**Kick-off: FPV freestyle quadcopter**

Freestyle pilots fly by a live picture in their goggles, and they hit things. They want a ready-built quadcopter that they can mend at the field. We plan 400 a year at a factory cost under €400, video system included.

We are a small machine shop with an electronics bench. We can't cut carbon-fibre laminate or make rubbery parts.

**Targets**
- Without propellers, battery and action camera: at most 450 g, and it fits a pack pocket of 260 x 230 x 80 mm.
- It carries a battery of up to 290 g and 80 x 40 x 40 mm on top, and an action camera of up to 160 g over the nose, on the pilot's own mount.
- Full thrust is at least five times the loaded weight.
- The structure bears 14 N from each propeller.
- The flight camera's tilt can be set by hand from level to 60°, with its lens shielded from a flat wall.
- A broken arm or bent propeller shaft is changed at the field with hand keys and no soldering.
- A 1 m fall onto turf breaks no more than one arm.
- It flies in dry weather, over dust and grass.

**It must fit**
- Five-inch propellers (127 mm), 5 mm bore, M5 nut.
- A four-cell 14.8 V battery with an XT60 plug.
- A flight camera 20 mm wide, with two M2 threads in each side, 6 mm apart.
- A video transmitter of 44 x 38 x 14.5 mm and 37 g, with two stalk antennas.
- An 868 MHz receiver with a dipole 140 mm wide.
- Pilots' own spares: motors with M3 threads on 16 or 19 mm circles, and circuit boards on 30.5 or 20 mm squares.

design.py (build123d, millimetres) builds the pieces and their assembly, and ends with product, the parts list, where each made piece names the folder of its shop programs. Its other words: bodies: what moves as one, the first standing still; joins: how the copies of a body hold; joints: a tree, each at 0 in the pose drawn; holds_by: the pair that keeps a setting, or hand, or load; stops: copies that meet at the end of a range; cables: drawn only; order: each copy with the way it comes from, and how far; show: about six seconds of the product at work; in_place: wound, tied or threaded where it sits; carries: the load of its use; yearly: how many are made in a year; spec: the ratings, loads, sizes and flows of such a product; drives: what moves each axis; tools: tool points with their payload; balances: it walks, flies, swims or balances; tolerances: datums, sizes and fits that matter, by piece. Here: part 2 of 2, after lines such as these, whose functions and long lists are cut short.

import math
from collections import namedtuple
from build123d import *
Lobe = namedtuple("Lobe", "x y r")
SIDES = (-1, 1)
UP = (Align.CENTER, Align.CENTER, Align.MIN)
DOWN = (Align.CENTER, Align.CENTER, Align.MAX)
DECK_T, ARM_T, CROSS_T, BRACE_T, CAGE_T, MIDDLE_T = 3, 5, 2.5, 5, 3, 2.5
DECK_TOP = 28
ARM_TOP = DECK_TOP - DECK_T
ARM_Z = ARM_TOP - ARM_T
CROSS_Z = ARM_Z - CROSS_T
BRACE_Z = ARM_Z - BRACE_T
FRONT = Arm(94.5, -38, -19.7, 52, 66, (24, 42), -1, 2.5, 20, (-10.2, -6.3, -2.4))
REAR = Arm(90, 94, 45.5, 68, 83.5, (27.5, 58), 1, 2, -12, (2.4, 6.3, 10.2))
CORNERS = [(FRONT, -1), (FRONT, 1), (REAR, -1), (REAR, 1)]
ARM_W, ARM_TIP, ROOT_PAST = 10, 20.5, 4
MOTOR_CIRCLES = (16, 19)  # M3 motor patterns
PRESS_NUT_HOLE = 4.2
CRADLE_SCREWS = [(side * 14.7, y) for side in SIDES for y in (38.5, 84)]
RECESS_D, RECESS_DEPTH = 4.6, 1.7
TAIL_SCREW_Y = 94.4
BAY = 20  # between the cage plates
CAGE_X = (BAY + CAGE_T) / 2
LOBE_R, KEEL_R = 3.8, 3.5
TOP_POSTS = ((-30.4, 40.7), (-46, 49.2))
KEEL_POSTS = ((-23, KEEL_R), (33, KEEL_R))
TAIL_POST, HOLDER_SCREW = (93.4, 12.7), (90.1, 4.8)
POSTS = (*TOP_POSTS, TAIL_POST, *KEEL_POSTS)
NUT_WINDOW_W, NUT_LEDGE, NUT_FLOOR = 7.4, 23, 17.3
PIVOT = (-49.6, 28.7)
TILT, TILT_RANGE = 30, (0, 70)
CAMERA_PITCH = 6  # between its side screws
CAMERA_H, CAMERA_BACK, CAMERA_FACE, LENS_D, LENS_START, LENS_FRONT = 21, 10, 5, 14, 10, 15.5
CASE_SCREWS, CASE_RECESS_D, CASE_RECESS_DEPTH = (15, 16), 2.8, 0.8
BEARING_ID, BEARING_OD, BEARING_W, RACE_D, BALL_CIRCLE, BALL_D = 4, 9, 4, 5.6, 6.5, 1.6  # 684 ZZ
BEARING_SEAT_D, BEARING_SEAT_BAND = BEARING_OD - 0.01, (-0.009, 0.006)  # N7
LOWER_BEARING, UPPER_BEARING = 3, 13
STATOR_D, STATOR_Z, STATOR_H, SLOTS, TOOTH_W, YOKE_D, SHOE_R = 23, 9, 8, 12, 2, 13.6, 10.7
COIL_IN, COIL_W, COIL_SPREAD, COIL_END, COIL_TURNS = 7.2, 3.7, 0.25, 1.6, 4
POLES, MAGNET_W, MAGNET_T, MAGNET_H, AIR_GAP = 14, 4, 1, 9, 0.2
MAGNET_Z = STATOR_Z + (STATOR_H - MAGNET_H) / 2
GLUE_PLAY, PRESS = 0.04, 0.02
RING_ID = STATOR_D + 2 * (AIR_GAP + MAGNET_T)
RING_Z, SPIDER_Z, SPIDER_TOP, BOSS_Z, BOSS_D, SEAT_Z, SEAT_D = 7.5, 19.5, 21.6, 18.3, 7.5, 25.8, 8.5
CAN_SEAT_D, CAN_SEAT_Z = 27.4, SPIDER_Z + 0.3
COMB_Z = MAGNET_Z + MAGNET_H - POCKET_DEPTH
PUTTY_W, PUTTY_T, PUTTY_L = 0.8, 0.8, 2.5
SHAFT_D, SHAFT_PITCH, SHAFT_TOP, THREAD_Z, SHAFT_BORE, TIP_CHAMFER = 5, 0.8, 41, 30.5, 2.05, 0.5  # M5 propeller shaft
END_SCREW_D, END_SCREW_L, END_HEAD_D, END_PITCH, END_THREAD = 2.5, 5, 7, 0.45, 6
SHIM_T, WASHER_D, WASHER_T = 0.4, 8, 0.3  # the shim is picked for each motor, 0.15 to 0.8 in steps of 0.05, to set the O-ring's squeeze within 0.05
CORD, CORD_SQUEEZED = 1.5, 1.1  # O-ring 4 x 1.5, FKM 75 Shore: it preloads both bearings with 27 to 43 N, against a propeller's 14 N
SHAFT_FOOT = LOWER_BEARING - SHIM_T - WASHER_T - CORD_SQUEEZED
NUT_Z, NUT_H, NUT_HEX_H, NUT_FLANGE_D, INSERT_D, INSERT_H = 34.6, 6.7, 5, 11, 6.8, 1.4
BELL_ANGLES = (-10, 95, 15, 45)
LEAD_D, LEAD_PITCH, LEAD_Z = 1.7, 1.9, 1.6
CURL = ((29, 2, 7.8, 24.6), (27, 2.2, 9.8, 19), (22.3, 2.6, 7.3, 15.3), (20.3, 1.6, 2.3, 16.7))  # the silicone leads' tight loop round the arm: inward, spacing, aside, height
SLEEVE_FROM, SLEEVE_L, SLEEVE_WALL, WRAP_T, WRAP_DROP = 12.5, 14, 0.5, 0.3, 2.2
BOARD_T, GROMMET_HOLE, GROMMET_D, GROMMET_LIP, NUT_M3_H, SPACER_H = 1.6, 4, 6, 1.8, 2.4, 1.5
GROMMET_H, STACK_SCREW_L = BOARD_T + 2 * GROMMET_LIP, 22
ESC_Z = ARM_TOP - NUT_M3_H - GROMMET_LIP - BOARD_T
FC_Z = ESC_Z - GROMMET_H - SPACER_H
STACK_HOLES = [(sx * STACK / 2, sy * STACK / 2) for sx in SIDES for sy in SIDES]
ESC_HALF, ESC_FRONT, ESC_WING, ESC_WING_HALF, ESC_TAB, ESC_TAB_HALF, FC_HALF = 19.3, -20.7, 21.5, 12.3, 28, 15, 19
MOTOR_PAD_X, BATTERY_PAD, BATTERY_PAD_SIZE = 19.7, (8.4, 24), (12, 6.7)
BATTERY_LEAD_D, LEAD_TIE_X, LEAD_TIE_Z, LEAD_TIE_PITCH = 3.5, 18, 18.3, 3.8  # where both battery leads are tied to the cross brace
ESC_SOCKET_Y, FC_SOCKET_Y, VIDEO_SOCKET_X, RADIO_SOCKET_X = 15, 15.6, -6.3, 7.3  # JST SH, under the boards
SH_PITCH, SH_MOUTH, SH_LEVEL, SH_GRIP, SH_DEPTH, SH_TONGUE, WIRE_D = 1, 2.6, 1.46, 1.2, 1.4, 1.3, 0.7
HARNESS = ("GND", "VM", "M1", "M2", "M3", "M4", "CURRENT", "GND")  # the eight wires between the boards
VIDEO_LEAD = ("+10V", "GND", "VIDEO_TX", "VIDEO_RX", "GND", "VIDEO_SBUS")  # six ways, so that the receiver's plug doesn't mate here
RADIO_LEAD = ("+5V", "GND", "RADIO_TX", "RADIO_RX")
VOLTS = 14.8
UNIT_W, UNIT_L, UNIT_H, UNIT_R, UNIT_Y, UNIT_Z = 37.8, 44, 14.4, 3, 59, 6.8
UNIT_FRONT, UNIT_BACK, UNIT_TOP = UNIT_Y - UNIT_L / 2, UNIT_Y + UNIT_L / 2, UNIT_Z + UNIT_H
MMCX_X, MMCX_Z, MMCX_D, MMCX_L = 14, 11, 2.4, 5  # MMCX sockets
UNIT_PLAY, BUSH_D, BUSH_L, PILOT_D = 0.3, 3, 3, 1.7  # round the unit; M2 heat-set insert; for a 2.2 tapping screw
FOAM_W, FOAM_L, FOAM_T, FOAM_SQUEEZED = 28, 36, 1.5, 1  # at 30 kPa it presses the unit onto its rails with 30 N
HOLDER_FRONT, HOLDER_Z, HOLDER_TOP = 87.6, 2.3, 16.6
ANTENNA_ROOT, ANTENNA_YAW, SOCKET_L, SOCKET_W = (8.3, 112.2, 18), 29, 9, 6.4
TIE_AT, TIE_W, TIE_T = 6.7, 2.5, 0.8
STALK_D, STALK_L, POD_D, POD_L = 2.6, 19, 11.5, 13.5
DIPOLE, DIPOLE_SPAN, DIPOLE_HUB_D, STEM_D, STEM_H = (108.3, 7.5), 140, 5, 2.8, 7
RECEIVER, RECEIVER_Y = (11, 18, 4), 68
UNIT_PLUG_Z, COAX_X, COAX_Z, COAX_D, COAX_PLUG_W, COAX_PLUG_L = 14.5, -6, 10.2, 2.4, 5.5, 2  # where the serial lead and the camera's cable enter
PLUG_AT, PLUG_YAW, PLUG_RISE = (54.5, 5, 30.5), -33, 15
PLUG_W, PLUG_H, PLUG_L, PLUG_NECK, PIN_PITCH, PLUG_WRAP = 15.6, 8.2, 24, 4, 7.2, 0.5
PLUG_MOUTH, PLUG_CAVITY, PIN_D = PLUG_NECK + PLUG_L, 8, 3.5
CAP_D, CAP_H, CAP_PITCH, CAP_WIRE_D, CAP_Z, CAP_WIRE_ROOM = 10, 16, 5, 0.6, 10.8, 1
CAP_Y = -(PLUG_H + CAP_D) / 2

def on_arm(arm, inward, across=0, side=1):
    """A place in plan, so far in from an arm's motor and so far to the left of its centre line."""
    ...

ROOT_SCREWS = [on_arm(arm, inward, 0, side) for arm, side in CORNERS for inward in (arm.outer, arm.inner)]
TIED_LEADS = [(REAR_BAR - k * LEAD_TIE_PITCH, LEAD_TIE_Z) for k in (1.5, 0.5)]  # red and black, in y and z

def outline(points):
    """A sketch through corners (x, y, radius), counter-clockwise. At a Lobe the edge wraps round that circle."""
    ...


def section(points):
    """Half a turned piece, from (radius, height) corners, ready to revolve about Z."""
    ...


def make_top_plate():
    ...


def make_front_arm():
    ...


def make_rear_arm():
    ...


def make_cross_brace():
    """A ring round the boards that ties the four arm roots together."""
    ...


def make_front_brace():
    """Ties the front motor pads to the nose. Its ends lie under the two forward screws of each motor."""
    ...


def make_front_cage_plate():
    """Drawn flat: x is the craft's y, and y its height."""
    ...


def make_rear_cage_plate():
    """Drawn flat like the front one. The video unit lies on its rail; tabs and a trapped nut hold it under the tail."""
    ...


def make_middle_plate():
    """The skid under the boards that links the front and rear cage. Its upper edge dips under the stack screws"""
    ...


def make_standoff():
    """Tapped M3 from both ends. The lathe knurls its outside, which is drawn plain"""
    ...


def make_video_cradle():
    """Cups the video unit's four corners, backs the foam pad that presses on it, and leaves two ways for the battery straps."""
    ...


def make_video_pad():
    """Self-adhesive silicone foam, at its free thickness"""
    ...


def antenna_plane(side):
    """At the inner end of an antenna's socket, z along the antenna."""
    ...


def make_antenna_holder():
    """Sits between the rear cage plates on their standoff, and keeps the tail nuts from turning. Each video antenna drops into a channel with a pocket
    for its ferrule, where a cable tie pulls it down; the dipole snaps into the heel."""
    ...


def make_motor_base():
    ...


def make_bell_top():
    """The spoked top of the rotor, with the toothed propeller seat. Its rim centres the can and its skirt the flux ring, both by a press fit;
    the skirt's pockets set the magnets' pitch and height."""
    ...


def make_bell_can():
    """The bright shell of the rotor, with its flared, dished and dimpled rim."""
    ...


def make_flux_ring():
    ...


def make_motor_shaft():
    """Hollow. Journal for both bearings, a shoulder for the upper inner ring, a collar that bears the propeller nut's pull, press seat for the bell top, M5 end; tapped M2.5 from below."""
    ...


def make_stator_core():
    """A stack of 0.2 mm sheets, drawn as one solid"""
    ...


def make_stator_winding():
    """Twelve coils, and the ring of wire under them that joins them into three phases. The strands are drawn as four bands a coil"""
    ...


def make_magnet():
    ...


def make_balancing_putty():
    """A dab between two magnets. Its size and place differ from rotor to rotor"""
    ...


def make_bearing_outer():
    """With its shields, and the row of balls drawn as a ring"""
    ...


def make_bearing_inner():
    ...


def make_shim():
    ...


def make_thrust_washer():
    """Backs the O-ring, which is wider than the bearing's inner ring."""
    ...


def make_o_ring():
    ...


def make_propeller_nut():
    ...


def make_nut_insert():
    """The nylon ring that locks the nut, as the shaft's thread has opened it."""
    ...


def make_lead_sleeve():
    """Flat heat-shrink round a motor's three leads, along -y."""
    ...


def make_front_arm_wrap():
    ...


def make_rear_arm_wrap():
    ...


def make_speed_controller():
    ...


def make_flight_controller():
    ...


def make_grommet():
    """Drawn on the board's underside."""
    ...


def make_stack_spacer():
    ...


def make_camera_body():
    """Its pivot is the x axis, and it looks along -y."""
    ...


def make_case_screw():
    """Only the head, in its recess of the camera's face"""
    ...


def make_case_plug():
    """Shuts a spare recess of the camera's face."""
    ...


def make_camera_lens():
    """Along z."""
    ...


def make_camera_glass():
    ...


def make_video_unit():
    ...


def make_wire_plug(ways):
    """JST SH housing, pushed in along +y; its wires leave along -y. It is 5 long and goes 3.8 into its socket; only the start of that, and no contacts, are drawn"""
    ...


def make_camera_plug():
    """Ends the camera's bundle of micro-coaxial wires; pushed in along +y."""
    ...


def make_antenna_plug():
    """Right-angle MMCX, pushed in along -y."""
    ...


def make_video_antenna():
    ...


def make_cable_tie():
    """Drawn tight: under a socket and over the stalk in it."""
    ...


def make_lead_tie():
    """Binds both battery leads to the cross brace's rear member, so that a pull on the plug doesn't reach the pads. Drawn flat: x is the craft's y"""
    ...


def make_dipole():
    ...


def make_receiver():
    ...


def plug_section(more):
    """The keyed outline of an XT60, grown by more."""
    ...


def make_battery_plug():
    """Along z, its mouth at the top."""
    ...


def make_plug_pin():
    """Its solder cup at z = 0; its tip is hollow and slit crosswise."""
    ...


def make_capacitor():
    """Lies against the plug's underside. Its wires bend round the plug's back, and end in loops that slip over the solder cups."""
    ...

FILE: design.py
def make_plug_sleeve():
    """Shrunk over the plug, the capacitor and their solder joints."""
    back, hump, end = PLUG_NECK - PLUG_WRAP, CAP_D / 2 + PLUG_WRAP, PLUG_MOUTH - 0.2
    w, h = PLUG_W / 2 + PLUG_WRAP, PLUG_H / 2 + PLUG_WRAP
    web = outline([(-w + 1, 0, 0), (-w + 0.1, -h + 1.5, 0), Lobe(0, CAP_Y, hump), (w - 0.1, -h + 2.6, 0), (w - 1, 0, 0)])
    taper = outline([(0, back, 0), (0, end - 2, 0), (CAP_Y - CAP_D, end - 2, 0), (CAP_Y - CAP_D, CAP_Z + 2, 0), (-h - 1, back, 0)])
    wire_room = outline([(0, PLUG_NECK, 0), (0, CAP_Z, 0), (CAP_Y - 1, CAP_Z, 0), (CAP_Y - 1, CAP_Z - 2, 0), (-h - 0.8, PLUG_NECK, 0)])
    with BuildPart() as sleeve:
        extrude(Plane.XY.offset(back) * web, amount=PLUG_L)
        extrude(Plane.YZ * taper, amount=w, both=True, mode=Mode.INTERSECT)
        with BuildSketch(Plane.XZ.offset(-CAP_Y)):
            add(outline([(0, CAP_Z, 0), (hump, CAP_Z, 0), (hump, end, 2), (0, end, 0)]))
        revolve(axis=Axis((0, CAP_Y, 0), (0, 0, 1)))
        extrude(Plane.XY.offset(back) * plug_section(PLUG_WRAP), amount=end - back)
        extrude(Plane.XY.offset(PLUG_NECK + 9.5) * plug_section(PLUG_WRAP + 0.4), amount=1.5)
        with BuildSketch():
            SlotCenterToCenter(PIN_PITCH, 5.4)
        extrude(amount=PLUG_NECK)
        extrude(Plane.XY.offset(PLUG_NECK) * plug_section(0), amount=PLUG_L, mode=Mode.SUBTRACT)
        extrude(Plane.YZ * wire_room, amount=PIN_PITCH / 2 + CAP_WIRE_D, both=True, mode=Mode.SUBTRACT)
        with Locations((0, CAP_Y, CAP_Z)):
            Cylinder(CAP_D / 2, CAP_H, align=UP, mode=Mode.SUBTRACT)
        with BuildSketch(Plane.XY.offset(CAP_Z)):
            SlotCenterPoint((0, CAP_Y / 2), (0, CAP_Y + 1), CAP_D - 3)
        extrude(amount=PLUG_L, mode=Mode.SUBTRACT)
        with GridLocations(PIN_PITCH, 0, 2, 1):
            Cylinder(PIN_D / 2 + 0.1, PLUG_NECK, align=UP, mode=Mode.SUBTRACT)
    return sleeve.part


# ---------------------------------------------------------------- fasteners
def shank(d, length):
    return section([(0, 0), (0, -length), (0.38 * d, -length), (d / 2, 0.12 * d - length), (d / 2, 0)])


def socket_screw(d, length, head, height, key, crown):
    """crown: how far the head's top edge is rounded."""
    with BuildPart() as screw:
        Cylinder(head / 2, height, align=UP)
        fillet(screw.edges().sort_by(Axis.Z)[-1], crown)
        revolve(shank(d, length))
        with BuildSketch(Plane.XY.offset(height)):
            RegularPolygon(key / 2, 6, major_radius=False)
        extrude(amount=-0.55 * height, mode=Mode.SUBTRACT)
    return screw.part


def cross_screw(profile, top, recess):
    with BuildPart() as screw:
        revolve(section(profile))
        with Locations((0, 0, top)), PolarLocations(0, 2, 0, 180):
            Box(recess, recess / 4.5, recess / 2.5, align=DOWN, mode=Mode.SUBTRACT)
    return screw.part


def make_m3_screw(length):
    return socket_screw(3, length, 5.5, 3, 2.5, 0.4)


def make_camera_screw():
    return socket_screw(2, 6, 3.8, 2, 1.5, 0.25)


def make_end_screw():
    return socket_screw(END_SCREW_D, END_SCREW_L, END_HEAD_D, 1.1, 1.5, 0.4)


def make_stack_screw():
    return cross_screw([(0, -STACK_SCREW_L), (1.2, -STACK_SCREW_L), (1.5, 0.3 - STACK_SCREW_L), (1.5, -1.65), (2.8, -0.35), (2.8, 0), (0, 0)], 0, 3.2)


def make_cradle_screw():
    return cross_screw([(0, -4), (0.75, -4), (1, -3.75), (1, 0), (2, 0), (2, 0.7), (1.2, 1.6), (0, 1.6)], 1.6, 2.2)


def make_cradle_insert():
    with BuildPart() as insert:
        Cylinder(BUSH_D / 2, BUSH_L, align=DOWN)
        Hole(1)
    return insert.part


def make_holder_screw():
    return cross_screw([(0, -9.5), (0.2, -9.5), (1.1, -7.75), (1.1, 0), (2.1, 0), (2.1, 0.9), (1.4, 1.7), (0, 1.7)], 1.7, 2.2)


def make_nut(collar=0):
    """M3; with a collar, the nylon-insert kind."""
    with BuildPart() as nut:
        with BuildSketch():
            RegularPolygon(2.75, 6, major_radius=False)
        extrude(amount=NUT_M3_H)
        revolve(section([(0, 0), (2.7, 0), (3.2, 0.35), (3.2, NUT_M3_H - 0.35), (2.7, NUT_M3_H), (0, NUT_M3_H)]), mode=Mode.INTERSECT)
        if collar:
            revolve(section([(0, NUT_M3_H), (2.6, NUT_M3_H), (2.2, NUT_M3_H + collar), (0, NUT_M3_H + collar)]))
        Hole(1.5)
    return nut.part


def make_press_nut():
    with BuildPart() as nut:
        revolve(section([(1.5, -0.9), (PRESS_NUT_HOLE / 2, -0.9), (PRESS_NUT_HOLE / 2, 0), (3.15, 0), (3.15, 1.5), (1.5, 1.5)]))
    return nut.part


# ---------------------------------------------------------------- places
FLIP = Rot(180, 0, 0)
PADS = [Pos(*on_arm(arm, 0, 0, side), ARM_TOP) * Rot(0, 0, side * (arm.angle - 90)) for arm, side in CORNERS]
BELLS = [Pos(pad.position) * Rot(0, 0, angle) for pad, angle in zip(PADS, BELL_ANGLES)]
SLEEVES = [pad * Pos(-side * arm.sleeve_offset, -SLEEVE_FROM) * Rot(0, 0, side * arm.sleeve_yaw) for pad, (arm, side) in zip(PADS, CORNERS)]
CAMERA = Pos(0, *PIVOT) * Rot(-TILT, 0, 0)
LENS = CAMERA * Pos(0, 0, CAMERA_PITCH / 2) * Rot(90, 0, 0)
PLUG = Pos(PLUG_AT) * Rot(0, 0, PLUG_YAW) * Rot(0, 90 - PLUG_RISE, 0) * Rot(0, 0, 90)
HARNESS_PLUGS = [Pos(0, -y - SH_MOUTH, z - SH_LEVEL) for y, z in ((ESC_SOCKET_Y, ESC_Z), (FC_SOCKET_Y, FC_Z))]
VIDEO_PLUG, RADIO_PLUG = (Pos(x, FC_SOCKET_Y + SH_MOUTH, FC_Z - SH_LEVEL) * Rot(0, 0, 180) for x in (VIDEO_SOCKET_X, RADIO_SOCKET_X))
UNIT_PLUG = Pos(VIDEO_SOCKET_X, UNIT_FRONT, UNIT_PLUG_Z)
CASE_RECESSES = [[LENS * Pos(side * CASE_SCREWS[0] / 2, side * diagonal * CASE_SCREWS[1] / 2, CAMERA_FACE - CASE_RECESS_DEPTH) for side in SIDES] for diagonal in (1, -1)]
MAGNET_PLACES = [bell * pole * Pos(0, 0, MAGNET_Z) for bell in BELLS for pole in PolarLocations(0, POLES)]
PUTTY_PLACES = [bell * Rot(0, 0, angle + 180 / POLES) * Pos(0, 0, z) for bell in BELLS for angle, z in ((0, MAGNET_Z), (180, COMB_Z - PUTTY_L))]
# Each motor screw: its pad, where it stands on it, and whether it passes through the front brace too
MOTOR_SCREWS = [(pad, hole, arm is FRONT and side * hole.position.X > 0) for pad, (arm, side) in zip(PADS, CORNERS) for hole in PolarLocations(MOTOR_CIRCLES[0] / 2, 4, 45)]


def upright(side, inside, thickness):
    """Stands a flat-drawn plate on that side, its inner face so far from the middle."""
    return Location(Plane.YZ.offset(inside if side > 0 else -inside - thickness))


def crosswise(side, x, at):
    """A screw that goes in from that side."""
    return Pos(side * x, *at) * Rot(0, side * 90, 0)


def point(place, *at):
    return [round(v, 2) for v in (place * Pos(*at)).position]


def way(place, *along):
    return [round(v, 4) for v in (place * Pos(*along)).position - place.position]


def cable(d, finish, *points):
    """Through points of the frame, each passed in the direction from the one before to the one after."""
    spots = [Vector(*p) for p in points]
    ways = [((spots[min(k + 1, len(spots) - 1)] - p).normalized() if k + 1 < len(spots) else Vector()) + ((p - spots[k - 1]).normalized() if k else Vector()) for k, p in enumerate(spots)]
    return {"d": d, "finish": finish, "through": [["frame", [round(v, 2) for v in p], [round(v, 3) for v in w.normalized()]] for p, w in zip(spots, ways)]}


def motor_lead(index, k):
    """From the winding, through the flat sleeve, round the arm's edge, along its underside and below the cross brace to its pad. k: -1, 0 or 1."""
    (arm, side), sleeve = CORNERS[index], SLEEVES[index]
    at = lambda inward, across, z: (*on_arm(arm, inward, across, side), z)
    near = arm.curl * k * LEAD_PITCH  # on top, k = 1 lies nearest the edge that the leads curl round; underneath, furthest from it
    under, low = ARM_Z - WRAP_DROP / 2, CROSS_Z - 2.9
    start, end = arm.wrap
    pad_y = arm.pads[1 - k * arm.curl]
    return cable(LEAD_D, "black rubber", at(7.8, near + arm.sleeve_offset / 2, ARM_TOP + STATOR_Z - COIL_END), at(9.3, near + arm.sleeve_offset / 1.5, ARM_TOP + 3.6),
                 *[point(sleeve, -side * near, -y, LEAD_Z) for y in (0, 3, SLEEVE_L - 3, SLEEVE_L)],
                 *[at(inward - k * spacing, arm.curl * aside - near * (aside < ARM_W / 2) / 2, z) for inward, spacing, aside, z in CURL],
                 *[at(inward, -near, under) for inward in (start, start + 3, end - 3, end)], at(arm.outer - 3.5, -near, low), at(arm.inner - 2, -near, low),
                 (side * (27 + k * LEAD_PITCH * (arm is REAR)), pad_y + arm.curl * 3.4, low + 1), (side * (ESC_WING + 1.5), pad_y + arm.curl * 0.4, ESC_Z - LEAD_D / 2 - 0.5),
                 (side * MOTOR_PAD_X, pad_y, ESC_Z - LEAD_D / 2))


def battery_lead(side):
    """From its pad under the speed controller, through the tie, up inside the cross brace and over its rail to the plug. side: 1 for the red one."""
    (x, y), level, tied = BATTERY_PAD, ESC_Z - BATTERY_LEAD_D / 2 - 0.05, (LEAD_TIE_X, *TIED_LEADS[side < 0])
    route = {1: [(x - 3, y, level), (14, tied[1], level), tied, (21, 23.2, 18.7), (25, 20, 20.3), (30, 15.2, 22.5), (38, 9.8, 25.5)],
             -1: [(-x - 3, y, level), (-4, y + 2, level), (4, tied[1], level), (14, tied[1], level), tied, (21, 27.1, 18.9), (25.2, 24, 21.4), (31, 19.8, 22.9), (42, 13.8, 25.8)]}[side]
    return cable(BATTERY_LEAD_D, "#e8342e rubber" if side > 0 else "black rubber", *route, *[point(PLUG, -side * PIN_PITCH / 2, 0, z) for z in (-4, 0)])


def pins(ways):
    return [(k - (ways - 1) / 2) * SH_PITCH for k in range(ways)]


def harness_wire(x, colour):
    """A half loop ahead of the stack, from the speed controller down to the flight controller."""
    upper, lower = (point(place, x, -SH_GRIP, 0) for place in HARNESS_PLUGS)
    radius = (upper[2] - lower[2]) / 2
    loop = [(x, lower[1] + 0.1 - radius * math.sin(math.radians(a)), lower[2] + radius * (1 + math.cos(math.radians(a)))) for a in (45, 90, 135)]
    return cable(WIRE_D, f"{colour} rubber", point(HARNESS_PLUGS[0], x, 0, 0), upper, *loop, lower, point(HARNESS_PLUGS[1], x, 0, 0))


def video_wire(x, colour):
    return cable(WIRE_D, f"{colour} rubber", *[point(VIDEO_PLUG, -x, y, 0) for y in (0, -3)], *[point(UNIT_PLUG, x, y, 0) for y in (-3, 0)])


def radio_wire(x, colour):
    """Over the keel's standoff and along the video unit's underside."""
    beside, level, front = RADIO_SOCKET_X + x, UNIT_Z - RECEIVER[2] / 2, RECEIVER_Y - RECEIVER[1] / 2
    return cable(WIRE_D, f"{colour} rubber", *[point(RADIO_PLUG, -x, y, 0) for y in (0, -3)], (beside, KEEL_POSTS[1][0], UNIT_Z), (beside - 1, UNIT_FRONT + 4, level),
                 (x, front - 4, level), (x, front, level))


def camera_coax():
    """Down behind the camera, and back to its plug in the video unit. A bow under the stack gives the 5 mm of slack that the tilt takes up."""
    low = 2 * KEEL_R + 0.6
    lead = cable(COAX_D, "black rubber", point(CAMERA, 0, CAMERA_BACK, CAMERA_PITCH / 2), (0, -34.6, 19.5), (0.4, -30.6, 11.6), (2.5, KEEL_POSTS[0][0], low), (7.5, -13, low), (6, -3, low), (-4, 9, low),
                 (COAX_X, FC_HALF + 2, low), (COAX_X, KEEL_POSTS[1][0] - 1, COAX_Z - 0.1), (COAX_X, UNIT_FRONT - COAX_PLUG_L, COAX_Z))
    lead["through"][0] = ["camera", lead["through"][0][1], way(CAMERA, 0, 1, 0)]
    return lead


def antenna_coax(side):
    """From its plug inboard, up over the holder and into the stalk."""
    socket, y, z = Location(antenna_plane(side)), UNIT_BACK + (MMCX_L - 1) / 2, ANTENNA_ROOT[2]
    return cable(1.4, "black rubber", (side * (MMCX_X - 1.9), y, MMCX_Z), (side * 9.5, y, MMCX_Z + 0.3), (side * 5, y + 1.2, z - 3.2), (side * 3, HOLDER_FRONT + 2, z + 0.5),
                 (side * 2.5, 97, z + 0.3), (side * 2.8, 105, z), point(socket, 0, 0, -2.5), point(socket, 0, 0, 0))


def dipole_coax():
    """Up behind the video unit; its slack stands in the fork of the tail."""
    back, level = RECEIVER_Y + RECEIVER[1] / 2, UNIT_Z - RECEIVER[2] / 2
    return cable(1.1, "black rubber", (0, back, level), (0, UNIT_BACK, level + 0.4), (0, 84.5, 10), (0, 86.5, 17), (0, 92, 22), (0, 98, 27), (0, 103.5, 28.6), (0, DIPOLE[0] - 0.4, 24),
                 (0, DIPOLE[0], HOLDER_TOP + 1), (0, DIPOLE[0], DIPOLE[1] + STEM_H))


if __name__ == "__main__":
    front_arm, rear_arm, front_cage, rear_cage, middle_plate = make_front_arm(), make_rear_arm(), make_front_cage_plate(), make_rear_cage_plate(), make_middle_plate()
    standoff, base, bell_top, can, flux_ring, shaft = make_standoff(), make_motor_base(), make_bell_top(), make_bell_can(), make_flux_ring(), make_motor_shaft()
    core, winding, magnet, outer, inner, shim = make_stator_core(), make_stator_winding(), make_magnet(), make_bearing_outer(), make_bearing_inner(), make_shim()
    propeller_nut, end_screw, lead_sleeve, front_wrap, rear_wrap = make_propeller_nut(), make_end_screw(), make_lead_sleeve(), make_front_arm_wrap(), make_rear_arm_wrap()
    m3x8, m3x10, m3x12, m3x14 = (make_m3_screw(length) for length in (8, 10, 12, 14))
    cradle_screw, holder_screw, stack_screw, camera_screw = make_cradle_screw(), make_holder_screw(), make_stack_screw(), make_camera_screw()
    press_nut, nut, lock_nut, grommet, spacer = make_press_nut(), make_nut(), make_nut(1.6), make_grommet(), make_stack_spacer()
    antenna, antenna_plug, tie, o_ring, cradle_insert = make_video_antenna(), make_antenna_plug(), make_cable_tie(), make_o_ring(), make_cradle_insert()
    nut_insert, harness_plug, serial_plug = make_nut_insert(), make_wire_plug(len(HARNESS)), make_wire_plug(len(RADIO_LEAD))
    video_plug, washer, putty, plug_pin = make_wire_plug(len(VIDEO_LEAD)), make_thrust_washer(), make_balancing_putty(), make_plug_pin()
    case_screw, case_plug = make_case_screw(), make_case_plug()
    outside = BAY / 2 + CAGE_T
    assembly = Compound(children=[
        Pos(0, 0, ARM_TOP) * make_top_plate(),  # Top plate-1
        *[pad * Pos(0, 0, -ARM_T) * front_arm for pad in PADS[:2]],  # Front arm
        *[pad * Pos(0, 0, -ARM_T) * rear_arm for pad in PADS[2:]],  # Rear arm
        Pos(0, 0, CROSS_Z) * make_cross_brace(),  # Cross brace-1
        Pos(0, 0, BRACE_Z) * make_front_brace(),  # Front brace-1
        *[upright(side, BAY / 2, CAGE_T) * front_cage for side in SIDES],  # Front cage plate
        *[upright(side, BAY / 2, CAGE_T) * rear_cage for side in SIDES],  # Rear cage plate
        *[upright(side, outside, MIDDLE_T) * middle_plate for side in SIDES],  # Middle plate
        *[crosswise(1, -BAY / 2, at) * standoff for at in POSTS],  # Standoff
        *[Pos(*at, DECK_TOP) * m3x12 for at in ROOT_SCREWS],  # Arm screw
        *[Pos(*at, CROSS_Z) * FLIP * press_nut for at in ROOT_SCREWS],  # Press nut
        *[crosswise(side, outside, at) * m3x8 for at in (*TOP_POSTS, TAIL_POST) for side in SIDES],  # Cage screw
        *[crosswise(side, outside + MIDDLE_T, at) * m3x10 for at in KEEL_POSTS for side in SIDES],  # Keel screw
        *[Pos(side * CAGE_X, TAIL_SCREW_Y, DECK_TOP) * m3x10 for side in SIDES],  # Tail screw
        *[Pos(side * CAGE_X, TAIL_SCREW_Y, NUT_LEDGE) * FLIP * lock_nut for side in SIDES],  # Tail nut
        *[pad * base for pad in PADS],  # Motor base
        *[pad * core for pad in PADS],  # Stator core
        *[pad * winding for pad in PADS],  # Stator winding
        *[pad * Pos(0, 0, z) * outer for pad in PADS for z in (LOWER_BEARING, UPPER_BEARING)],  # Bearing outer ring
        *[pad * Pos(0, 0, z) * inner for pad in PADS for z in (LOWER_BEARING, UPPER_BEARING)],  # Bearing inner ring
        *[bell * shaft for bell in BELLS],  # Motor shaft
        *[bell * bell_top for bell in BELLS],  # Bell top
        *[bell * can for bell in BELLS],  # Bell can
        *[bell * flux_ring for bell in BELLS],  # Flux ring
        *[place * magnet for place in MAGNET_PLACES[::2]],  # Magnet
        *[place * magnet for place in MAGNET_PLACES[1::2]],  # South magnet
        *[place * putty for place in PUTTY_PLACES],  # Balancing putty
        *[bell * Pos(0, 0, LOWER_BEARING - SHIM_T) * shim for bell in BELLS],  # Shim
        *[bell * Pos(0, 0, SHAFT_FOOT + CORD_SQUEEZED) * washer for bell in BELLS],  # Thrust washer
        *[bell * Pos(0, 0, SHAFT_FOOT + CORD_SQUEEZED / 2) * o_ring for bell in BELLS],  # Preload ring
        *[bell * Pos(0, 0, SHAFT_FOOT) * FLIP * end_screw for bell in BELLS],  # End screw
        *[bell * Pos(0, 0, NUT_Z) * propeller_nut for bell in BELLS],  # Propeller nut
        *[bell * Pos(0, 0, NUT_Z + NUT_HEX_H) * nut_insert for bell in BELLS],  # Nut insert
        *[pad * hole * Pos(0, 0, -ARM_T) * FLIP * m3x8 for pad, hole, braced in MOTOR_SCREWS if not braced],  # Motor screw
        *[pad * hole * Pos(0, 0, -ARM_T - BRACE_T) * FLIP * m3x14 for pad, hole, braced in MOTOR_SCREWS if braced],  # Brace screw
        *[place * lead_sleeve for place in SLEEVES],  # Lead sleeve
        *[pad * front_wrap for pad in PADS[:2]],  # Front arm wrap
        *[pad * rear_wrap for pad in PADS[2:]],  # Rear arm wrap
        *[Pos(*at, DECK_TOP) * Rot(0, 0, 30) * stack_screw for at in STACK_HOLES],  # Stack screw
        *[Pos(*at, ARM_TOP) * FLIP * nut for at in STACK_HOLES],  # Stack nut
        *[Pos(*at, FC_Z - GROMMET_LIP) * FLIP * lock_nut for at in STACK_HOLES],  # Stack lock nut
        *[Pos(*at, z) * grommet for z in (ESC_Z, FC_Z) for at in STACK_HOLES],  # Grommet
        *[Pos(*at, FC_Z + BOARD_T + GROMMET_LIP) * spacer for at in STACK_HOLES],  # Stack spacer
        Pos(0, 0, ESC_Z) * make_speed_controller(),  # Speed controller-1
        Pos(0, 0, FC_Z) * make_flight_controller(),  # Flight controller-1
        *[place * harness_plug for place in HARNESS_PLUGS],  # Harness plug
        RADIO_PLUG * serial_plug,  # Serial plug-1
        *[place * video_plug for place in (VIDEO_PLUG, UNIT_PLUG)],  # Video plug
        PLUG * make_battery_plug(),  # Battery plug-1
        *[PLUG * Pos(side * PIN_PITCH / 2, 0) * plug_pin for side in SIDES],  # Plug pin

        PLUG * make_capacitor(),  # Capacitor-1
        PLUG * make_plug_sleeve(),  # Plug sleeve-1
        Location(Plane.YZ.offset(LEAD_TIE_X)) * make_lead_tie(),  # Lead tie-1
        CAMERA * make_camera_body(),  # Camera body-1
        LENS * make_camera_lens(),  # Camera lens-1
        LENS * make_camera_glass(),  # Camera glass-1
        *[place * case_screw for place in CASE_RECESSES[0]],  # Case screw
        *[place * case_plug for place in CASE_RECESSES[1]],  # Case plug
        Pos(COAX_X, UNIT_FRONT, COAX_Z) * make_camera_plug(),  # Camera plug-1
        *[CAMERA * crosswise(side, outside, (0, z)) * camera_screw for z in (0, CAMERA_PITCH) for side in SIDES],  # Camera screw
        Location() * make_video_cradle(),  # Video cradle-1
        Pos(0, UNIT_Y, UNIT_TOP + FOAM_SQUEEZED - FOAM_T) * make_video_pad(),  # Video pad-1
        *[Pos(*at, ARM_TOP) * cradle_insert for at in CRADLE_SCREWS],  # Cradle insert
        *[Pos(*at, DECK_TOP - RECESS_DEPTH) * cradle_screw for at in CRADLE_SCREWS],  # Cradle screw
        Pos(0, UNIT_Y, UNIT_Z) * make_video_unit(),  # Video unit-1
        *[Pos(side * MMCX_X, UNIT_BACK, MMCX_Z) * antenna_plug for side in SIDES],  # Antenna plug
        Pos(0, RECEIVER_Y, UNIT_Z) * make_receiver(),  # Receiver-1
        Location() * make_antenna_holder(),  # Antenna holder-1
        *[crosswise(side, outside, HOLDER_SCREW) * holder_screw for side in SIDES],  # Holder screw
        *[Location(antenna_plane(side)) * antenna for side in SIDES],  # Video antenna
        *[Location(antenna_plane(side)) * Pos((STALK_D - SOCKET_W) / 4, 0, TIE_AT) * Rot(0, 0, 90 - side * 90) * tie for side in SIDES],  # Cable tie
        crosswise(1, 0, DIPOLE) * make_dipole(),  # Dipole-1
    ])


def copies(name, *numbers):
    return [f"{name}-{n}" for n in numbers]


def every(name, count):
    return copies(name, *range(1, count + 1))


def thread(male, d, pitch, start, end):
    return {"male": male, "d": d, "pitch": pitch, "from": list(start), "to": list(end)}


def band(d, z, size):
    """The tolerance of a round seat about a piece's z axis, before any coat."""
    return {"at": [d / 2, 0, z], "size": size}


def magnets(n, kinds=("Magnet", "South magnet")):
    return [name for kind in kinds for name in copies(kind, *range((n - 1) * POLES // 2 + 1, n * POLES // 2 + 1))]


def putty_of(n):
    return copies("Balancing putty", 2 * n - 1, 2 * n)


def motor_steps(n):
    lower, upper = 2 * n - 1, 2 * n
    return [{"group": f"bell {n}", "steps": [{"put": [f"Bell can-{n}"]}, put([f"Bell top-{n}"], BELOW, 25), put([f"Flux ring-{n}"], BELOW, 20),
                                            put(magnets(n, ["Magnet"]), BELOW, 15), put(magnets(n, ["South magnet"]), BELOW, 15), put([f"Motor shaft-{n}"], BELOW, 40),
                                            # The cured bell is spun on a balancing machine and trimmed with putty in two planes to G6.3, which leaves 0.035 g mm
                                            put(putty_of(n), BELOW, 10)]},
            {"group": f"motor {n}", "steps": [{"put": [f"Motor base-{n}"]}, put([f"Bearing outer ring-{lower}", f"Bearing inner ring-{lower}"], BELOW, 10),
                                             put([f"Bearing outer ring-{upper}", f"Bearing inner ring-{upper}"], ABOVE, 8), put([f"Stator core-{n}", f"Stator winding-{n}"], ABOVE, 14),
                                             put([f"@bell {n}"], ABOVE, 20), *[put([f"{name}-{n}"], BELOW, 6) for name in ("Shim", "Thrust washer", "Preload ring")], put([f"End screw-{n}"], BELOW, 10)]}]


def put(names, source, travel):
    return {"put": names, "from": list(source), "travel": travel}


def from_sides(name, first, travel):
    return [put([f"{name}-{first + k}"], (side, 0, 0), travel) for k, side in enumerate(SIDES)]


ABOVE, BELOW, AHEAD, BEHIND = (0, 0, 1), (0, 0, -1), (0, -1, 0), (0, 1, 0)
MOTORS = range(1, len(CORNERS) + 1)
ROTORS = ("front right rotor", "front left rotor", "rear right rotor", "rear left rotor")
HANDS = (1, -1, -1, 1)  # diagonal rotors turn the same way
ARMS = [*every("Front arm", 2), *every("Rear arm", 2)]
WRAPS = [*every("Front arm wrap", 2), *every("Rear arm wrap", 2)]
CARBON = {"material": "carbon fibre laminate", "finish": "#4b4b4e plastic"}  # bought ready-cut to our drawings
PHENOLIC = {"material": "phenolic laminate", "finish": "#4b4b4e plastic"}
PRINTED = {"material": "PA12", "finish": "#262628 plastic"}
BLUE_ZINC = "#b9cbdd paint"
ANODISED = "black anodised"
LOCK_NUT = "flanged nylon-insert lock nut M5"
STATOR = "wound outrunner motor stator 2308, 12 slots, 2600 KV, 14.8 V 40 A"
CAMERA_UNIT = "digital FPV camera 20 x 21 mm"
CAMERA_PARTS = ["Camera body-1", "Camera lens-1", "Camera glass-1", *every("Case screw", 2), *every("Case plug", 2)]
XT60 = "XT60H plug 60 A"

product = {
    "name": "FPV freestyle quadcopter, 5 inch",
    "yearly": 400,
    "pieces": {
        "Top plate": {"bought": "carbon-fibre top plate 3 mm, cut to drawing", **CARBON, "grams": 29},
        "Front arm": {"bought": "carbon-fibre front arm 5 mm, cut to drawing", **CARBON, "grams": 7.6},
        "Rear arm": {"bought": "carbon-fibre rear arm 5 mm, cut to drawing", **CARBON, "grams": 9},
        "Cross brace": {"folder": "cross_brace", **PHENOLIC},
        "Front brace": {"folder": "front_brace", **PHENOLIC},
        "Front cage plate": {"folder": "front_cage_plate", **PHENOLIC},
        "Rear cage plate": {"folder": "rear_cage_plate", **PHENOLIC},
        "Middle plate": {"folder": "middle_plate", **PHENOLIC},
        "Standoff": {"folder": "standoff", "material": "aluminium 6061-T6", "finish": ANODISED},
        "Video cradle": {"folder": "video_cradle", **PRINTED},
        "Video pad": {"folder": "video_pad", "material": "foam", "finish": "dark grey rubber"},
        "Antenna holder": {"folder": "antenna_holder", **PRINTED},
        "Motor base": {"folder": "motor_base", "material": "aluminium 7075-T6", "finish": ANODISED},
        "Bell top": {"folder": "bell_top", "material": "aluminium 7075-T6", "finish": ANODISED},
        "Bell can": {"folder": "bell_can", "material": "aluminium 6061-T6", "finish": "polished aluminium"},
        "Flux ring": {"folder": "flux_ring", "material": "mild steel S235", "finish": "nickel"},
        "Motor shaft": {"folder": "motor_shaft", "material": "stainless steel 420", "finish": "stainless steel"},
        "Speed controller": {"folder": "speed_controller", "material": "FR4", "finish": "black plastic"},
        "Flight controller": {"folder": "flight_controller", "material": "FR4", "finish": "black plastic"},
        "Stator core": {"bought": STATOR, "material": "electrical steel M270-35A", "finish": "#27462b paint", "grams": 11.5},
        "Stator winding": {"bought": STATOR, "material": "copper", "finish": "copper", "grams": 6},
        "Magnet": {"bought": "neodymium arc magnet N52SH 9 x 4 x 1, north pole inside", "finish": "nickel", "grams": 0.27},
        "South magnet": {"bought": "neodymium arc magnet N52SH 9 x 4 x 1, south pole inside", "finish": "nickel", "grams": 0.27},
        "Balancing putty": {"bought": "two-part epoxy balancing putty", "material": "resin", "finish": "blue plastic"},
        "Bearing outer ring": {"bought": "BEARING 684"},
        "Bearing inner ring": {"bought": "BEARING 684"},
        "Shim": {"bought": "shim washer 4.1 x 5.6 x 0.4, from a graded set", "material": "brass C260", "finish": "brass"},
        "Thrust washer": {"bought": "DIN988 shim washer 4 x 8 x 0.3", "material": "stainless steel 304", "finish": "stainless steel"},
        "Preload ring": {"bought": "ORING 4x1.5", "material": "rubber FKM"},
        "End screw": {"bought": "wafer-head socket screw M2.5 x 5", "material": "stainless steel 304", "finish": "stainless steel",
                      "threads": [thread(True, END_SCREW_D, END_PITCH, (0, 0, 0), (0, 0, -END_SCREW_L))]},
        "Propeller nut": {"bought": LOCK_NUT, "material": "aluminium 6061-T6", "finish": ANODISED, "grams": 0.7,
                          "threads": [thread(False, SHAFT_D, SHAFT_PITCH, (0, 0, 0), (0, 0, NUT_HEX_H))]},
        "Nut insert": {"bought": LOCK_NUT, "material": "PA6", "finish": "light grey plastic"},
        "Arm screw": {"bought": "ISO4762 M3x12", "finish": BLUE_ZINC},
        "Cage screw": {"bought": "ISO4762 M3x8", "finish": BLUE_ZINC},
        "Keel screw": {"bought": "ISO4762 M3x10", "finish": BLUE_ZINC},
        "Tail screw": {"bought": "ISO4762 M3x10", "finish": BLUE_ZINC},
        "Motor screw": {"bought": "ISO4762 M3x8", "finish": BLUE_ZINC},
        "Brace screw": {"bought": "ISO4762 M3x14", "finish": BLUE_ZINC},
        "Camera screw": {"bought": "ISO4762 M2x6", "finish": "stainless steel"},
        "Cradle screw": {"bought": "ISO7045 M2x4", "finish": "stainless steel"},
        "Cradle insert": {"bought": "INSERT M2x3"},
        "Holder screw": {"bought": "TAPPING 2.2x9.5", "finish": "stainless steel"},
        "Stack screw": {"bought": "DIN965 countersunk cross-recess screw M3 x 22", "material": "bolt steel 23MnB4", "finish": "blackened steel",
                        "threads": [thread(True, 3, 0.5, (0, 0, -1.65), (0, 0, -STACK_SCREW_L))]},
        "Press nut": {"bought": "CLINCH M3"},  # the kind for laminates, with a knurled shank that broaches its own seat
        "Tail nut": {"bought": "ISO10511 M3"},
        "Stack nut": {"bought": "ISO4032 M3"},
        "Stack lock nut": {"bought": "ISO10511 M3"},
        "Grommet": {"bought": "silicone stack grommet M3, for a 4 mm hole", "material": "silicone", "finish": "black rubber"},
        "Stack spacer": {"bought": "nylon spacer 3.2 x 6 x 1.5", "material": "PA6", "finish": "black plastic"},
        "Capacitor": {"bought": "low-ESR electrolytic capacitor 470 uF 35 V", "finish": "black plastic", "grams": 2},
        "Harness plug": {"bought": "JST SH plug, 8 ways", "material": "PA6", "finish": "white plastic"},
        "Serial plug": {"bought": "JST SH plug, 4 ways", "material": "PA6", "finish": "white plastic"},
        "Video plug": {"bought": "JST SH plug, 6 ways", "material": "PA6", "finish": "white plastic"},
        "Camera plug": {"bought": "micro-coaxial plug of the camera lead", "material": "PA6", "finish": "black plastic"},
        "Battery plug": {"bought": XT60, "material": "PA6", "finish": "#f0a81c plastic", "grams": 1.8},
        "Plug pin": {"bought": XT60, "material": "brass C360", "finish": "gold", "grams": 1.1},
        "Lead tie": {"bought": "cable tie 2.5 mm", "material": "PA6", "finish": "black plastic"},
        "Plug sleeve": {"bought": "heat-shrink sleeve 20 mm", "material": "rubber", "finish": "#3a3838 rubber"},
        "Lead sleeve": {"bought": "heat-shrink sleeve 5 mm", "material": "rubber", "finish": "#2c2c2e rubber"},
        "Front arm wrap": {"bought": "heat-shrink sleeve 12 x 18 mm", "material": "rubber", "finish": "#444244 rubber"},
        "Rear arm wrap": {"bought": "heat-shrink sleeve 12 x 30 mm", "material": "rubber", "finish": "#444244 rubber"},
        "Camera body": {"bought": CAMERA_UNIT, "finish": "#b4b4b0 paint", "grams": 6,
                        "threads": [thread(False, 2, 0.4, (side * BAY / 2, 0, z), (side * (BAY / 2 - 4), 0, z)) for side in SIDES for z in (0, CAMERA_PITCH)]},
        "Camera lens": {"bought": CAMERA_UNIT, "finish": "black plastic", "grams": 1.8},
        "Camera glass": {"bought": CAMERA_UNIT, "material": "glass", "finish": "#1c1e2c plastic"},
        "Case screw": {"bought": CAMERA_UNIT, "material": "stainless steel 304", "finish": "blackened steel"},
        "Case plug": {"bought": CAMERA_UNIT, "material": "PA6", "finish": "dark grey plastic"},
        "Video unit": {"bought": "digital video transmitter 5.8 GHz, 7.4 to 17.6 V, 8 W", "finish": "#c8c8c8 paint", "grams": 37},
        "Antenna plug": {"bought": "right-angle MMCX plug", "material": "brass C360", "finish": "gold", "grams": 0.5},
        "Video antenna": {"bought": "circular-polarised antenna 5.8 GHz", "finish": "#38383a plastic", "grams": 3},
        "Cable tie": {"bought": "cable tie 2.5 mm", "material": "PA6", "finish": "black plastic"},
        "Receiver": {"bought": "sleeved radio receiver 868 MHz, 5 V", "finish": "black plastic", "grams": 1},
        "Dipole": {"bought": "T dipole antenna 868 MHz", "finish": "black plastic", "grams": 3.5},
    },
    "bodies": {
        "frame": ["Top plate-1"],
        **{rotor: [*[f"{name}-{n}" for name in ("Motor shaft", "Bell top", "Bell can", "Flux ring", "Shim", "Thrust washer", "Preload ring", "End screw", "Propeller nut", "Nut insert")],
                   *copies("Bearing inner ring", 2 * n - 1, 2 * n), *magnets(n), *putty_of(n)] for n, rotor in zip(MOTORS, ROTORS)},
        "camera": [*CAMERA_PARTS, *every("Camera screw", 4)],
    },
    # The frame, motor and camera screws without a lock nut are set in medium thread lock, which lets go under a key and is not listed
    "joins": [
        *[[name, "Cross brace-1", "press"] for name in every("Press nut", 8)],
        *[[name, "Video cradle-1", "press"] for name in every("Cradle insert", 4)],  # pushed in hot, so that the plastic flows into their knurls
        *[join for n in MOTORS for join in (
            [f"Bearing outer ring-{2 * n - 1}", f"Motor base-{n}", "press"], [f"Bearing outer ring-{2 * n}", f"Motor base-{n}", "press"],
            [f"Stator core-{n}", f"Motor base-{n}", "glue"], [f"Bell top-{n}", f"Motor shaft-{n}", "press"], [f"Bell top-{n}", f"Bell can-{n}", "press"],
            [f"Bell top-{n}", f"Flux ring-{n}", "press"], [f"Flux ring-{n}", f"Bell can-{n}", "glue"], *[[name, f"Flux ring-{n}", "glue"] for name in (*magnets(n), *putty_of(n))])],
        *[[cage, plate, "press"] for cage in every("Front cage plate", 2) for plate in ("Top plate-1", "Front brace-1")],
        *[[wrap, arm, "press"] for wrap, arm in zip(WRAPS, ARMS)], ["Plug sleeve-1", "Battery plug-1", "press"],  # shrunk on with hot air
        *[[name, "Video unit-1", "press"] for name in every("Antenna plug", 2)],  # each snaps in by its own spring ring
        *[[name, "Antenna holder-1", "tie"] for name in every("Cable tie", 2)],  # each shuts a video antenna into its channel
        ["Dipole-1", "Antenna holder-1", "snap"], ["Lead tie-1", "Cross brace-1", "tie"], *[["Capacitor-1", name, "solder"] for name in every("Plug pin", 2)],
        ["Video pad-1", "Video cradle-1", "glue"],
        *[[f"End screw-{n}", f"Motor shaft-{n}", "glue"] for n in MOTORS],  # thread lock
        ["Receiver-1", "Video unit-1", "glue"],  # double-sided foam tape
    ],
    # The motor's press fits
    "tolerances": {
        "Motor base": {"features": [band(BEARING_SEAT_D, z + BEARING_W / 2, list(BEARING_SEAT_BAND)) for z in (LOWER_BEARING, UPPER_BEARING)]},
        "Motor shaft": {"features": [band(SHAFT_D + PRESS, SPIDER_TOP, "js5")]},
        "Bell top": {"features": [band(SHAFT_D, SPIDER_TOP, "H6"), band(CAN_SEAT_D + PRESS, SPIDER_TOP - 1, "js6"), band(RING_ID + PRESS, SPIDER_Z - 1, "js6")]},
        "Bell can": {"features": [band(CAN_SEAT_D, SPIDER_TOP - 1, "JS6")]},
        "Flux ring": {"features": [band(RING_ID, SPIDER_Z - 1, "JS6")]},
    },
    "joints": [
        *[{"name": rotor, "type": "hinge", "on": "frame", "moves": rotor, "at": point(pad, 0, 0, STATOR_Z + STATOR_H / 2), "axis": [0, 0, hand]} for rotor, pad, hand in zip(ROTORS, PADS, HANDS)],
        {"name": "camera tilt", "type": "hinge", "on": "frame", "moves": "camera", "at": [0, *PIVOT], "axis": [-1, 0, 0], "range": [end - TILT for end in TILT_RANGE],
         "holds_by": ["Camera screw-3", "Front cage plate-1"]},
    ],
    "stops": [{"joint": "camera tilt", "at": end - TILT, "between": ["Camera screw-3", "Front cage plate-1"]} for end in TILT_RANGE],
    # 2600 KV is 3.7 mN m/A: 30 A rated, 40 A peak, and 38,500 rpm unloaded on 14.8 V
    "drives": [{"joint": rotor, "by": [f"Stator core-{n}", magnets(n)[0]], "rated": 0.11, "peak": 0.15, "speed": 38500 * 6, "brake": False} for n, rotor in zip(MOTORS, ROTORS)],
    "balances": True,
    "tools": [{"on": "Standoff-2", "at": [0, TOP_POSTS[1][0], 70], "payload_kg": 0.16}],  # an action camera on the cage's two standoffs
    "carries": [{"on": ["Top plate-1"], "newtons": 20}, {"on": every("Standoff", 2), "newtons": 11}],  # a 290 g battery and that camera, at seven times their weight under full thrust
    # Rails
    #   VM, 14.8 V (16.8 V charged), 60 A steadily and 120 to 160 A for seconds: four-cell battery, XT60 with the 470 uF capacitor, red and black lead, and on the speed controller
    #     an SMAJ18A suppressor, three shunts and a ceramic bank. All that hangs on it bears 30 V or more.
    #     As on all such craft it has no main fuse: the flight controller watches current and voltage and cuts the current back to 60 A before the plug overheats, and pulling the XT60 cuts everything
    #   VM, 14.8 V, 1 A: through a 2 A fuse on the speed controller and the harness to the flight controller
    #   10 V, 2 A: AP63200 on the flight controller, for the video unit
    #   10 V, 0.1 A: L78L10 on the speed controller, for its four gate drivers
    #   5 V, 1 A: AP63205 on the flight controller, or USB, each through a diode so that neither feeds the other; for the receiver
    #   3.3 V, 0.2 A: AP2112K on the flight controller, for its processor and inertial sensor
    #   3.3 V, 0.5 A: AP63203 on the speed controller, for its four processors and the current amplifier
    # Loads
    #   Each motor, 30 A and 40 A peak: three half bridges of 100 A MOSFETs and a DRV8300, by three leads under its arm. They also sense its back-EMF, and brake it; it has no encoder
    #   Throttle M1 to M4 and the measured current: the harness, between the two boards' processors
    #   Inertial sensor: MPU-6000 on the flight controller's SPI
    #   Receiver, 0.1 A: UART4 by the radio lead, and its dipole by a coaxial cable. The transmitter's arming switch, or a lost signal, stops the motors
    #   Video unit, 0.8 A at 10 V: USART1 by the video lead; it feeds the camera and its two antennas by coaxial cables
    "cables": [
        *[motor_lead(index, k) for index in range(len(CORNERS)) for k in (-1, 0, 1)],
        *[battery_lead(side) for side in SIDES],
        *[harness_wire(x, {"GND": "black", "VM": "red"}.get(net, "white")) for x, net in zip(pins(len(HARNESS)), reversed(HARNESS))],
        *[wire(x, colour) for wire, lead in ((video_wire, VIDEO_LEAD), (radio_wire, RADIO_LEAD)) for x, colour in zip(pins(len(lead)), ("red", "black", "white", "yellow", "brown", "grey"))],
        camera_coax(), *[antenna_coax(side) for side in SIDES], dipole_coax(),
    ],
    "order": [
        {"put": ["Top plate-1"]},
        put(every("Stack screw", 4), ABOVE, 25), put(every("Stack nut", 4), BELOW, 22),
        *[step for k, (arm, wrap, pad) in enumerate(zip(ARMS, WRAPS, PADS)) for step in (  # the wraps go on wide, and are shrunk once the motor leads lie in them
            {"group": f"arm {k + 1}", "steps": [{"put": [arm]}, put([wrap], way(pad, 0, -1, 0), 65)]}, put([f"@arm {k + 1}"], way(pad, 0, 1, 0), 30))],
        {"group": "cross brace", "steps": [{"put": ["Cross brace-1"]}, put(every("Press nut", 8), BELOW, 5)]}, put(["@cross brace"], BELOW, 15),
        put(every("Arm screw", 8), ABOVE, 15),
        *[step for n in MOTORS for step in (*motor_steps(n), put([f"@motor {n}"], ABOVE, 10))],
        put(every("Motor screw", 12), BELOW, 10), put(every("Lead sleeve", 4), ABOVE, 1) | {"in_place": "threaded"},
        {"group": "speed controller", "steps": [{"put": ["Speed controller-1"]}, put(copies("Grommet", 1, 2, 3, 4), ABOVE, 6), put(["Harness plug-1"], AHEAD, 6)]},
        put(["@speed controller"], BELOW, 20),
        {"group": "battery plug", "steps": [{"put": ["Battery plug-1", *every("Plug pin", 2)]}, put(["Capacitor-1"], way(PLUG, 0, 0, -1), 30),
                                            {"put": ["Plug sleeve-1"], "in_place": "threaded"}]},  # it goes on wide, and is shrunk
        # The frame lies on its back, and nothing covers the speed controller yet: the battery and motor leads are soldered to its pads now
        put(["@battery plug"], ABOVE, 20), {"put": ["Lead tie-1"], "in_place": "tied"},
        put(every("Stack spacer", 4), BELOW, 14),
        {"group": "flight controller", "steps": [{"put": ["Flight controller-1"]}, put(copies("Grommet", 5, 6, 7, 8), ABOVE, 6)]},
        put(["@flight controller"], BELOW, 16), put(every("Stack lock nut", 4), BELOW, 8), put(["Harness plug-2"], AHEAD, 6),
        {"group": "cradle", "steps": [{"put": ["Video cradle-1"]}, put(every("Cradle insert", 4), ABOVE, 5), put(["Video pad-1"], BELOW, 6)]},
        put(["@cradle"], BELOW, 15), put(every("Cradle screw", 4), ABOVE, 8),
        {"group": "video unit", "steps": [{"put": ["Video unit-1"]}, put(every("Antenna plug", 2), BEHIND, 6), put(["Video plug-2"], AHEAD, 6), put(["Receiver-1"], BELOW, 5)]},
        put(["@video unit"], BELOW, 20), {"put": ["Video plug-1", "Serial plug-1"], "path": [[0, 6, 0], [0, 0, -15]]},
        {"group": "tail", "steps": [
            {"put": ["Antenna holder-1"]}, put(["Standoff-3"], (1, 0, 0), 25), put(["Dipole-1"], BEHIND, 8),
            put(every("Video antenna", 2), ABOVE, 12), {"put": every("Cable tie", 2), "in_place": "tied"},
            {"put": ["Rear cage plate-1"], "path": [[-4, 0, 0], [0, -30, 0]]}, {"put": ["Rear cage plate-2"], "path": [[4, 0, 0], [0, -30, 0]]},
            *from_sides("Cage screw", 5, 10), *from_sides("Holder screw", 1, 12)]},
        put(["@tail"], BELOW, 30), *from_sides("Tail nut", 1, 10), put(every("Tail screw", 2), ABOVE, 12),
        {"group": "nose", "steps": [
            {"put": ["Front cage plate-1"]}, put(every("Standoff", 2), (1, 0, 0), 5), put(CAMERA_PARTS, (1, 0, 0), 5),
            put(["Front cage plate-2"], (1, 0, 0), 5), *from_sides("Cage screw", 1, 10), *from_sides("Cage screw", 3, 10), *from_sides("Camera screw", 1, 8), *from_sides("Camera screw", 3, 8)]},
        put(["@nose"], AHEAD, 25), {"put": ["Camera plug-1"], "path": [[0, -4, 0], [0, 0, -15]]},
        put(copies("Standoff", 4, 5), BELOW, 10), put(every("Middle plate", 2), BELOW, 10), *from_sides("Keel screw", 1, 12), *from_sides("Keel screw", 3, 12),
        put(["Front brace-1"], AHEAD, 25), put(every("Brace screw", 4), BELOW, 16),
        *[put([f"Propeller nut-{n}", f"Nut insert-{n}"], ABOVE, 8) for n in MOTORS],
    ],
    "show": [
        {"move": {"camera tilt": TILT_RANGE[0] - TILT}, "seconds": 0.7}, {"move": {"camera tilt": TILT_RANGE[1] - TILT}, "seconds": 1}, {"move": {"camera tilt": 0}, "seconds": 0.7},
        {"move": {rotor: 360 for rotor in ROTORS}, "seconds": 1}, {"move": {rotor: 3600 for rotor in ROTORS}, "seconds": 3, "steady": True},
    ],
    "spec": {"grams": 393,
             "volts": VOLTS, "mates": [["Top plate-1", "holes 20"], *[[name, "M5"] for name in every("Motor shaft", 4)]],
             "loads": [{"on": name, "newtons": 14, "way": list(ABOVE)} for name in copies("Motor base", 2, 3)]},  # full thrust of a five-inch propeller, on a front and on a rear arm
}
